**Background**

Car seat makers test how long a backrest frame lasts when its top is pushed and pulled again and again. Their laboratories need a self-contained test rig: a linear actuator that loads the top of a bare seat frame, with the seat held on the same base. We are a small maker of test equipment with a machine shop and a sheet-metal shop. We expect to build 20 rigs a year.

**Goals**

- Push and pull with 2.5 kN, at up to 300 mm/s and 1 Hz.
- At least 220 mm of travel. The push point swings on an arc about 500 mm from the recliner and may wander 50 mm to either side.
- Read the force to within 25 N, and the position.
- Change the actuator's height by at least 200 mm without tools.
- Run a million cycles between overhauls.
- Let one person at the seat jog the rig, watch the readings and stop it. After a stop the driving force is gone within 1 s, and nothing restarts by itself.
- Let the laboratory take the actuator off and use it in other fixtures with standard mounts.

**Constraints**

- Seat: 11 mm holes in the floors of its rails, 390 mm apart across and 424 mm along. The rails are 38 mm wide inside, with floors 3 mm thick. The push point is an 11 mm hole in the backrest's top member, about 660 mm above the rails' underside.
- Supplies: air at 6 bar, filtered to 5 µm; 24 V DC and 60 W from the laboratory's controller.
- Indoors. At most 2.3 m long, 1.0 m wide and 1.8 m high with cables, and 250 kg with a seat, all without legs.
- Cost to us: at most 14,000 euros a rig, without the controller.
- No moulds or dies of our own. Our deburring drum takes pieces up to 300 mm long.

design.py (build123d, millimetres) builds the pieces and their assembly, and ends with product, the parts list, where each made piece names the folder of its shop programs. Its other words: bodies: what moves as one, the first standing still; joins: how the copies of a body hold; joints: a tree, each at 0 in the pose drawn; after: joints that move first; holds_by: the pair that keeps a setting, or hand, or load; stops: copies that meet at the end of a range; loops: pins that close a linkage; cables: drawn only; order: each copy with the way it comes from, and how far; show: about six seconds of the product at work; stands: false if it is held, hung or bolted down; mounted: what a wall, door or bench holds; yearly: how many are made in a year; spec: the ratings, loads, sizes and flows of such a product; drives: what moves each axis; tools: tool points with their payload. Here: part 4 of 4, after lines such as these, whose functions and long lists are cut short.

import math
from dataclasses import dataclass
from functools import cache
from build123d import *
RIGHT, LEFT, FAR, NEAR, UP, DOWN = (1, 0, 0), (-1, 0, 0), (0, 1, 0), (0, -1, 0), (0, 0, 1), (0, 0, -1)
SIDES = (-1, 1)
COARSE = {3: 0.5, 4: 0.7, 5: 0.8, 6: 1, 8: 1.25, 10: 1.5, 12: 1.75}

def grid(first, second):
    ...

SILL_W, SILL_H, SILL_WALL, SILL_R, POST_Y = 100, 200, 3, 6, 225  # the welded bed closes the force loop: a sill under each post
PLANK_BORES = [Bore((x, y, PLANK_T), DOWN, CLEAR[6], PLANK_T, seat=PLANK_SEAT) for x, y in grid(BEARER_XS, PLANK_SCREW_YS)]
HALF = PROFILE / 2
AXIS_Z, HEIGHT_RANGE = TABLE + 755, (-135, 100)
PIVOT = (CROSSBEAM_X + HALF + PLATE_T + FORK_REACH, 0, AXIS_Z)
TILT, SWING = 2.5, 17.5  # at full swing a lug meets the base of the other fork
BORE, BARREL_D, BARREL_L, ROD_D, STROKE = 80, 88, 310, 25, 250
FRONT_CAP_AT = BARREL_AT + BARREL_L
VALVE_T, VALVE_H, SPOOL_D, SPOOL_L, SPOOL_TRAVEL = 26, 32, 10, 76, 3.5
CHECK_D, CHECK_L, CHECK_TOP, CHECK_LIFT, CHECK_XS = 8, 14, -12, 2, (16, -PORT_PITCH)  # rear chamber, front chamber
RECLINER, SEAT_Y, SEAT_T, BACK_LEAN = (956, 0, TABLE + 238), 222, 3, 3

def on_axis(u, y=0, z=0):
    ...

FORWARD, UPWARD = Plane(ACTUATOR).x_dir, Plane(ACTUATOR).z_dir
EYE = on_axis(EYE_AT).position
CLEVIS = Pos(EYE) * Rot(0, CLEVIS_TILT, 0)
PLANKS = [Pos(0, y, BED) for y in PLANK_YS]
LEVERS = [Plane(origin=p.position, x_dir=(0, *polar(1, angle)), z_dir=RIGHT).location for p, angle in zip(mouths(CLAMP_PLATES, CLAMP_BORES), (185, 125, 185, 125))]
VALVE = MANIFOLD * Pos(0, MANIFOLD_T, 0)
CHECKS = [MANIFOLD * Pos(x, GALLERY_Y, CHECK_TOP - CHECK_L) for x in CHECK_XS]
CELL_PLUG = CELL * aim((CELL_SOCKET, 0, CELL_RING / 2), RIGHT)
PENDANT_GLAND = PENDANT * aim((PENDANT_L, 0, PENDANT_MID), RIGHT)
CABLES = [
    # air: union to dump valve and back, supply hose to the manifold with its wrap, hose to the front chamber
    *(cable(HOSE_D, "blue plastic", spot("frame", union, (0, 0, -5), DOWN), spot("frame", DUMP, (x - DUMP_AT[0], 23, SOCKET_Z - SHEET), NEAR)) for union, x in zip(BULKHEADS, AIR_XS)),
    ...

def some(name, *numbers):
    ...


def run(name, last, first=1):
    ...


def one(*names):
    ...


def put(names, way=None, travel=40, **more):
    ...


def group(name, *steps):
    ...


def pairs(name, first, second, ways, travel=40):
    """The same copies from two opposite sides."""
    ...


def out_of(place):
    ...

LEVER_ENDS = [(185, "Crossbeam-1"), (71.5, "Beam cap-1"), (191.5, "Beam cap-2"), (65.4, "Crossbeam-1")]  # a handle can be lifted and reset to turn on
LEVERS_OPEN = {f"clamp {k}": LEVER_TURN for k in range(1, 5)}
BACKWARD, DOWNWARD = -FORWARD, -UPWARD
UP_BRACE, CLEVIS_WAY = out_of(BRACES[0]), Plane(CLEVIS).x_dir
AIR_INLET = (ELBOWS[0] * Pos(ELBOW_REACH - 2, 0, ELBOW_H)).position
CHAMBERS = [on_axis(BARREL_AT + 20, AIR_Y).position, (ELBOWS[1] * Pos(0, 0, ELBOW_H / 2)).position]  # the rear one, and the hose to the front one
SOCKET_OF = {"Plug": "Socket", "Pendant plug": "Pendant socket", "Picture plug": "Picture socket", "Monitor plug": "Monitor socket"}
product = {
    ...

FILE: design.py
    "joints": [
        {"name": "height", "type": "slide", "on": "frame", "moves": "crossbeam", "at": [HALF, -POST_Y, AXIS_Z], "axis": UP, "range": HEIGHT_RANGE, "holds_by": ["Clamp plate-1", "Post-1"],
         "after": LEVERS_OPEN},
        *({"name": f"clamp {k + 1}", "type": "screw", "on": "crossbeam", "moves": f"lever {k + 1}", "at": p.position, "axis": RIGHT, "pitch": COARSE[8], "range": [0, LEVER_ENDS[k][0]]} for k, p in enumerate(LEVERS)),
        # Pitch and yaw have these ranges with the rod end unpinned; the actuator is hung in a sling before the pin is drawn
        {"name": "pitch", "type": "hinge", "on": "crossbeam", "moves": "cross", "at": PIVOT, "axis": FAR, "range": [-SWING - TILT, SWING - TILT]},
        {"name": "yaw", "type": "hinge", "on": "cross", "moves": "cylinder", "at": PIVOT, "axis": UPWARD, "range": [-SWING, SWING]},
        {"name": "stroke", "type": "slide", "on": "cylinder", "moves": "rod", "at": on_axis(FRONT_CAP_AT + 50).position, "axis": FORWARD, "range": [-STROKE / 2, STROKE / 2]},
        {"name": "spool", "type": "slide", "on": "cylinder", "moves": "spool", "at": (VALVE * Pos(0, VALVE_T / 2, 0)).position, "axis": FORWARD, "range": [-SPOOL_TRAVEL, SPOOL_TRAVEL]},
        *({"name": f"vent {k}", "type": "slide", "on": "cylinder", "moves": f"poppet {k}", "at": (place * Pos(0, 0, CHECK_L / 3)).position, "axis": DOWNWARD, "range": [0, CHECK_LIFT], "holds_by": "load"} for k, place in enumerate(CHECKS, 1)),
        {"name": "recliner", "type": "hinge", "on": "frame", "moves": "backrest", "at": RECLINER, "axis": FAR, "range": [-20, 20]},
    ],
    "loops": [{"between": ["rod", "backrest"], "at": EYE, "axis": FAR, "type": "ball"}],
    "stops": [
        {"joint": "height", "at": HEIGHT_RANGE[0], "between": ["Slide block-1", "Height stop-1"]},
        {"joint": "height", "at": HEIGHT_RANGE[1], "between": ["Slide block-1", "Height stop-3"]},
        *({"joint": f"clamp {k}", "at": angle, "between": [f"Clamp lever-{k}", stop]} for k, (angle, stop) in enumerate(LEVER_ENDS, 1)),
        {"joint": "stroke", "at": -STROKE / 2, "between": ["Piston-1", "Bumper-1"]},
        {"joint": "stroke", "at": STROKE / 2, "between": ["Piston-1", "Bumper-2"]},
        *({"joint": "spool", "at": s * SPOOL_TRAVEL, "between": ["Valve spool-1", "Servo valve-1"]} for s in SIDES),
        *({"joint": f"vent {k}", "at": lift, "between": [f"Check poppet-{k}", f"Check valve-{k}"]} for k, lift in grid((1, 2), (0, CHECK_LIFT))),
    ],
    # 6 bar on the 80 mm piston give 3016 N out and 2721 N in.
    "drives": [
        {"joint": "stroke", "by": ["Barrel-1", "Piston-1"], "rated": 2500, "peak": 2720, "speed": 300, "brake": False},
        {"joint": "spool", "by": ["Servo valve-1", "Valve spool-1"], "rated": 20, "peak": 30, "speed": 700, "brake": False},
    ],
    "tools": [{"on": "Rod end-1", "at": EYE, "payload_kg": 0}],  # the rig carries nothing; its 2.5 kN stand under "loads"
    "cables": CABLES,
    "order": [
        # bed, table and connector box
        put(run("Sill", 2)), put(run("Bearer", 5), UP), *pairs("Sill cap", [1, 2], [3, 4], RIGHT), *pairs("Bearer cap", range(1, 6), range(6, 11), FAR),
        put(some("Plank", 1), UP), put(some("Plank", 2), UP), put(one("Far plank"), UP), put(run("Plank screw", len(PLANKS) * len(PLANK_BORES)), UP),
        group("box", put(one("Connector box")), put(run("Standoff", 4), DOWN), put(one("Stop board"), UP, 60), put(run("Stop board screw", 4), UP, 60), put(one("Dump valve"), UP, 60), put(run("Dump valve screw", 2), DOWN),
              put(one(*SOCKET_OF.values(), "Controller socket", "Reset button") + run("Bulkhead", 2), FAR), put(run("Panel nut", 7) + some("Switch nut", 3), path=[[0, -12, 0], [0, 0, 50]]),
              put(one("Safety relay"), UP, 60), put(run("Relay screw", 2), DOWN)),
        put(["@box"], FAR, 160), put(run("Box screw", 4), DOWN, 12),
        put(run("Table nut", 8), LEFT, 520), put(run("Table nut", 12, 9), RIGHT, 1050),
        # portal; the braces' foot screws are class 10.9, tightened to 30 N m
        group("portal", put(run("Base rail", 2)), put(run("Post", 2), UP), put(some("Core screw", 1, 2), DOWN, 90), put(one("Top beam"), UP, 70), *pairs("Core screw", [3], [4], FAR, 90),
              put(run("Foot nut", 8) + run("Joint nut", 4), LEFT, 420), put(run("Joint nut", 8, 5) + run("Height stop", 2), UP, 760), put(run("Stop screw", 2), RIGHT),
              put(run("Foot plate", 4), DOWN), put(run("Foot screw", 8), DOWN), *pairs("End cap", [3, 4], [1, 2], RIGHT),
              put(some("Joint fork", 1, 2), UP), put(run("Joint foot screw", 4), UP, 70), put(some("Joint eye", 1, 2), LEFT), put(run("Joint foot screw", 8, 5), LEFT, 70)),
        put(["@portal"], UP), put(run("Table screw", 8), UP),
        *(step for k in (1, 2) for step in (
            group(f"brace {k}", put(some("Brace", k)), put(some("Joint eye", k + 2), -UP_BRACE), put(some("Brace screw", k), -UP_BRACE, 90), put(some("Joint fork", k + 2), UP_BRACE), put(some("Brace screw", k + 2), UP_BRACE, 90)),
            put([f"@brace {k}"], UP_BRACE.cross(Vector(FAR)), 80))),
        put(run("Joint bolt", 4), NEAR, 70), put(run("Joint screw", 4), FAR),
        # crossbeam
        group("beam", put(one("Crossbeam")), put(run("Beam nut", 6), NEAR, 520), *pairs("Beam cap", [1], [2], FAR), put(run("Clamp plate", 2), LEFT), put(run("Clamp plate screw", 4), LEFT),
              put(run("Slide block", 2), LEFT), put(run("Keeper screw", 4), LEFT), put(one("Mount plate"), RIGHT), put(run("Mount washer", 2), RIGHT), put(run("Mount screw", 2), RIGHT)),
        put(["@beam"], UP, 620), put(run("Clamp lever", 4), RIGHT, 90), put(some("Height stop", 3, 4) + run("Arm nut", 2), UP, 400), put(some("Stop screw", 3, 4), RIGHT), put(some("End cap", 5, 6), UP),
        # piston, caps and cylinder; the collar nuts are tightened crosswise to 12 N m, and the screws of carrier and fork, which go into them, to 35 N m
        group("piston", put(one("Piston")), put(one("Wear ring"), in_place="wound"), *pairs("Piston seal", [1], [2], FORWARD), put(one("Position magnet"), BACKWARD, 60),
              group("piston rod", put(one("Piston rod")), put(one("Piston O-ring"), BACKWARD)), put(["@piston rod"], FORWARD)),
        group("front cap", put(one("Front cap")), put(one("Rod bush"), BACKWARD, 90), put(one("Rod seal"), FORWARD), put(one("Wiper"), FORWARD), put(some("Bumper", 2) + some("Barrel seal", 2), BACKWARD), put(some("Elbow", 3), UPWARD)),
        group("tray", put(one("Housing tray")), put(one("Gland"), BACKWARD), put(one("Gland nut"), FORWARD, 20), put(one("Lead gland", "Hose grommet"), FORWARD), put(some("Gland nut", 2), BACKWARD, 20)),
        group("cell", put(one("Cell flange")), put(one("Load cell"), FORWARD), put(run("Cell screw", 8), FORWARD)),
        group("guide", put(one("Front plate")), put(run("Guide rod", 2), BACKWARD), put(run("Guide screw", 2), FORWARD)),
        group("probe", put(one("Position probe")), put(one("Probe seal"), FORWARD, 410)),
        group("actuator", put(one("Rear cap")), put(one("Bumper", "Barrel seal"), FORWARD), put(["@probe"], BACKWARD, 490), put(one("Barrel"), FORWARD, 330), put(["@piston"], FORWARD, 260),
              put(one("Trunnion"), FORWARD, 380), put(["@front cap"], FORWARD, 320), put(run("Tie rod", 4), FORWARD, 500), *pairs("Collar nut", range(1, 5), range(5, 9), FORWARD),
              *pairs("Trunnion screw", range(1, 5), range(5, 9), FAR),
              group("manifold", put(one("Manifold")), put(one("Port seal"), NEAR), put(run("Port seal", 6, 2), FAR), put(some("Elbow", 2), UPWARD),
                    *(put(some("Check valve", k) + some("Check poppet", k), DOWNWARD, 50) for k in (1, 2)), put(some("Port plug", 1, 3), DOWNWARD), put(some("Port plug", 2) + some("Silencer", 2), FORWARD)),
              put(["@manifold"], FAR), put(run("Manifold screw", 4), FAR), put(one("Servo valve", "Valve spool"), FAR), put(run("Valve screw", 2), FAR),
              put(run("Board spacer", 4), UPWARD), put(one("Amplifier board"), UPWARD), put(run("Hood pillar", 4), UPWARD),
              put(["@tray"], FAR, 170), put(run("Tray screw", 4), DOWNWARD), put(one("Silencer"), DOWNWARD), put(one("Elbow"), DOWNWARD), put(one("Housing hood"), UPWARD, 140), put(run("Hood screw", 4), UPWARD),
              group("carrier", put(one("Guide carrier")), *pairs("Ball bushing", [1, 3], [2, 4], FORWARD, 60), *pairs("Circlip", [1, 3], [2, 4], FORWARD), put(one("Lead clip"), FAR), put(one("Clip screw"), FAR)),
              put(["@carrier"], FORWARD, 350), put(run("Carrier screw", 4), FORWARD, 100),
              put(one("Stud seal"), FORWARD), put(one("Rod stud"), FORWARD), put(one("Rod nut"), FORWARD), put(["@cell"], FORWARD), put(["@guide"], FORWARD, 620),
              put(one("Clamp disc"), FORWARD), put(one("Coupling stud"), FORWARD, 70),
              group("rod end", put(one("Rod end", "Rod end ball")), put(one("Rod end nut"), BACKWARD)), put(["@rod end"], FORWARD), put(one("Cell plug"), out_of(CELL_PLUG)),
              group("cap fork", put(some("Cardan fork", 2)), *(put(some("Yaw bush", k), path=[list(way * 16), list(BACKWARD * 50)]) for k, way in ((1, DOWNWARD), (2, UPWARD)))),
              put(["@cap fork"], BACKWARD), put(run("Cap fork screw", 4), BACKWARD, 70)),
        # specimen
        group("seat", put(one("Seat base", "Seat back")), *pairs("Rail clamp", [1, 2], [3, 4], RIGHT, 50), put(run("Seat riser", 2), DOWN), put(run("Seat screw", 4), DOWN, 60)),
        put(["@seat"], UP), put(run("Riser screw", 4), UP, 60),
        # cardan joint and coupling; a screw press draws the yaw pin in, and the actuator stays in its sling until it is pinned to the seat
        group("fixed fork", put(one("Cardan fork")), *(put(some("Pitch bush", k), path=[[0, 16 * s, 0], [50, 0, 0]]) for k, s in ((1, 1), (2, -1))),
              put(one("Cardan cross"), FORWARD, 50), put(one("Pitch pin"), NEAR, 80), *pairs("Pitch clip", [1], [2], FAR, 15)),
        put(["@fixed fork"], RIGHT), put(run("Fixed fork screw", 4), RIGHT, 70),
        put(["@actuator"], path=[list(FORWARD * 42), list(UPWARD * 260)]), put(one("Yaw pin"), UPWARD, 80), *pairs("Yaw clip", [1], [2], DOWNWARD, 15),
        put(one("Seat clevis"), out_of(CLEVIS), 60), put(one("Backing plate"), CLEVIS_WAY), put(one("Clevis washer"), CLEVIS_WAY), put(one("Clevis screw"), CLEVIS_WAY, 50), put(one("Coupling pin"), FAR, 50), put(one("Coupling nut"), NEAR, 25),
        # monitor, pendant and cables
        group("monitor", put(one("Monitor")), put(one("Monitor arm"), LEFT), put(run("Monitor screw", 4), LEFT, 20)), put(["@monitor"], RIGHT, 100), put(run("Arm screw", 2), RIGHT, 25),
        group("pendant top", put(one("Pendant top")), put(one("Jog stick", "Stop button"), UP), put(run("Switch nut", 2), DOWN)),
        group("pendant band", put(one("Pendant band")), put(some("Gland", 2), out_of(PENDANT_GLAND)), put(some("Gland nut", 3), path=[list(out_of(PENDANT_GLAND) * -8), [0, 0, 30]])),
        group("pendant", put(one("Pendant bottom")), put(one("Pendant board"), UP), put(run("Pendant board screw", 4), UP), put(["@pendant band"], UP), put(["@pendant top"], UP), put(run("Pendant screw", 4), DOWN)),
        put(["@pendant"], UP), put(one(*SOCKET_OF), FAR), put(run("Cable tie", 3), in_place="tied"),
    ],
    "show": [
        {"move": LEVERS_OPEN, "seconds": 0.3}, {"move": {"height": 90}, "seconds": 0.8}, {"move": {"height": 0}, "seconds": 0.7}, {"move": dict.fromkeys(LEVERS_OPEN, 0), "seconds": 0.3},
        {"move": {"spool": SPOOL_TRAVEL}, "seconds": 0.1}, {"move": {"stroke": 120}, "seconds": 0.8},
        {"move": {"spool": -SPOOL_TRAVEL}, "seconds": 0.1}, {"move": {"stroke": -120}, "seconds": 1.3},
        {"move": {"spool": SPOOL_TRAVEL}, "seconds": 0.1}, {"move": {"stroke": 120}, "seconds": 1.3},
        {"move": {"spool": -SPOOL_TRAVEL}, "seconds": 0.1}, {"move": {"stroke": 0}, "seconds": 0.8}, {"move": {"spool": 0}, "seconds": 0.1},
    ],
    # The bed is bolted to legs, which bring the table to working height, carry none of the test force and are left out
    "stands": False,
    "mounted": run("Sill", 2),
    "spec": {
        "grams": 225000, "volts": 24, "watts": 60,
        "loads": [
            *({"on": "Rod end-1", "newtons": 2500, "way": way, "at": EYE} for way in (BACKWARD, FORWARD)),
            {"in": "Barrel-1", "bar": 10},
        ],
        "flows": [
            {"of": "air", "bar": 6, "in": AIR_INLET, "out": CHAMBERS[0], "open": {"spool": SPOOL_TRAVEL}, "shut": {"spool": 0}, "bore": 3},
            {"of": "air", "bar": 6, "in": AIR_INLET, "out": CHAMBERS[1], "open": {"spool": -SPOOL_TRAVEL}, "shut": {"spool": 0}, "bore": 3},
            *({"of": "air", "bar": 6, "in": chamber, "out": AIR_INLET, "open": {f"vent {k}": CHECK_LIFT}, "shut": {f"vent {k}": 0}} for k, chamber in enumerate(CHAMBERS, 1)),
        ],
    },
}
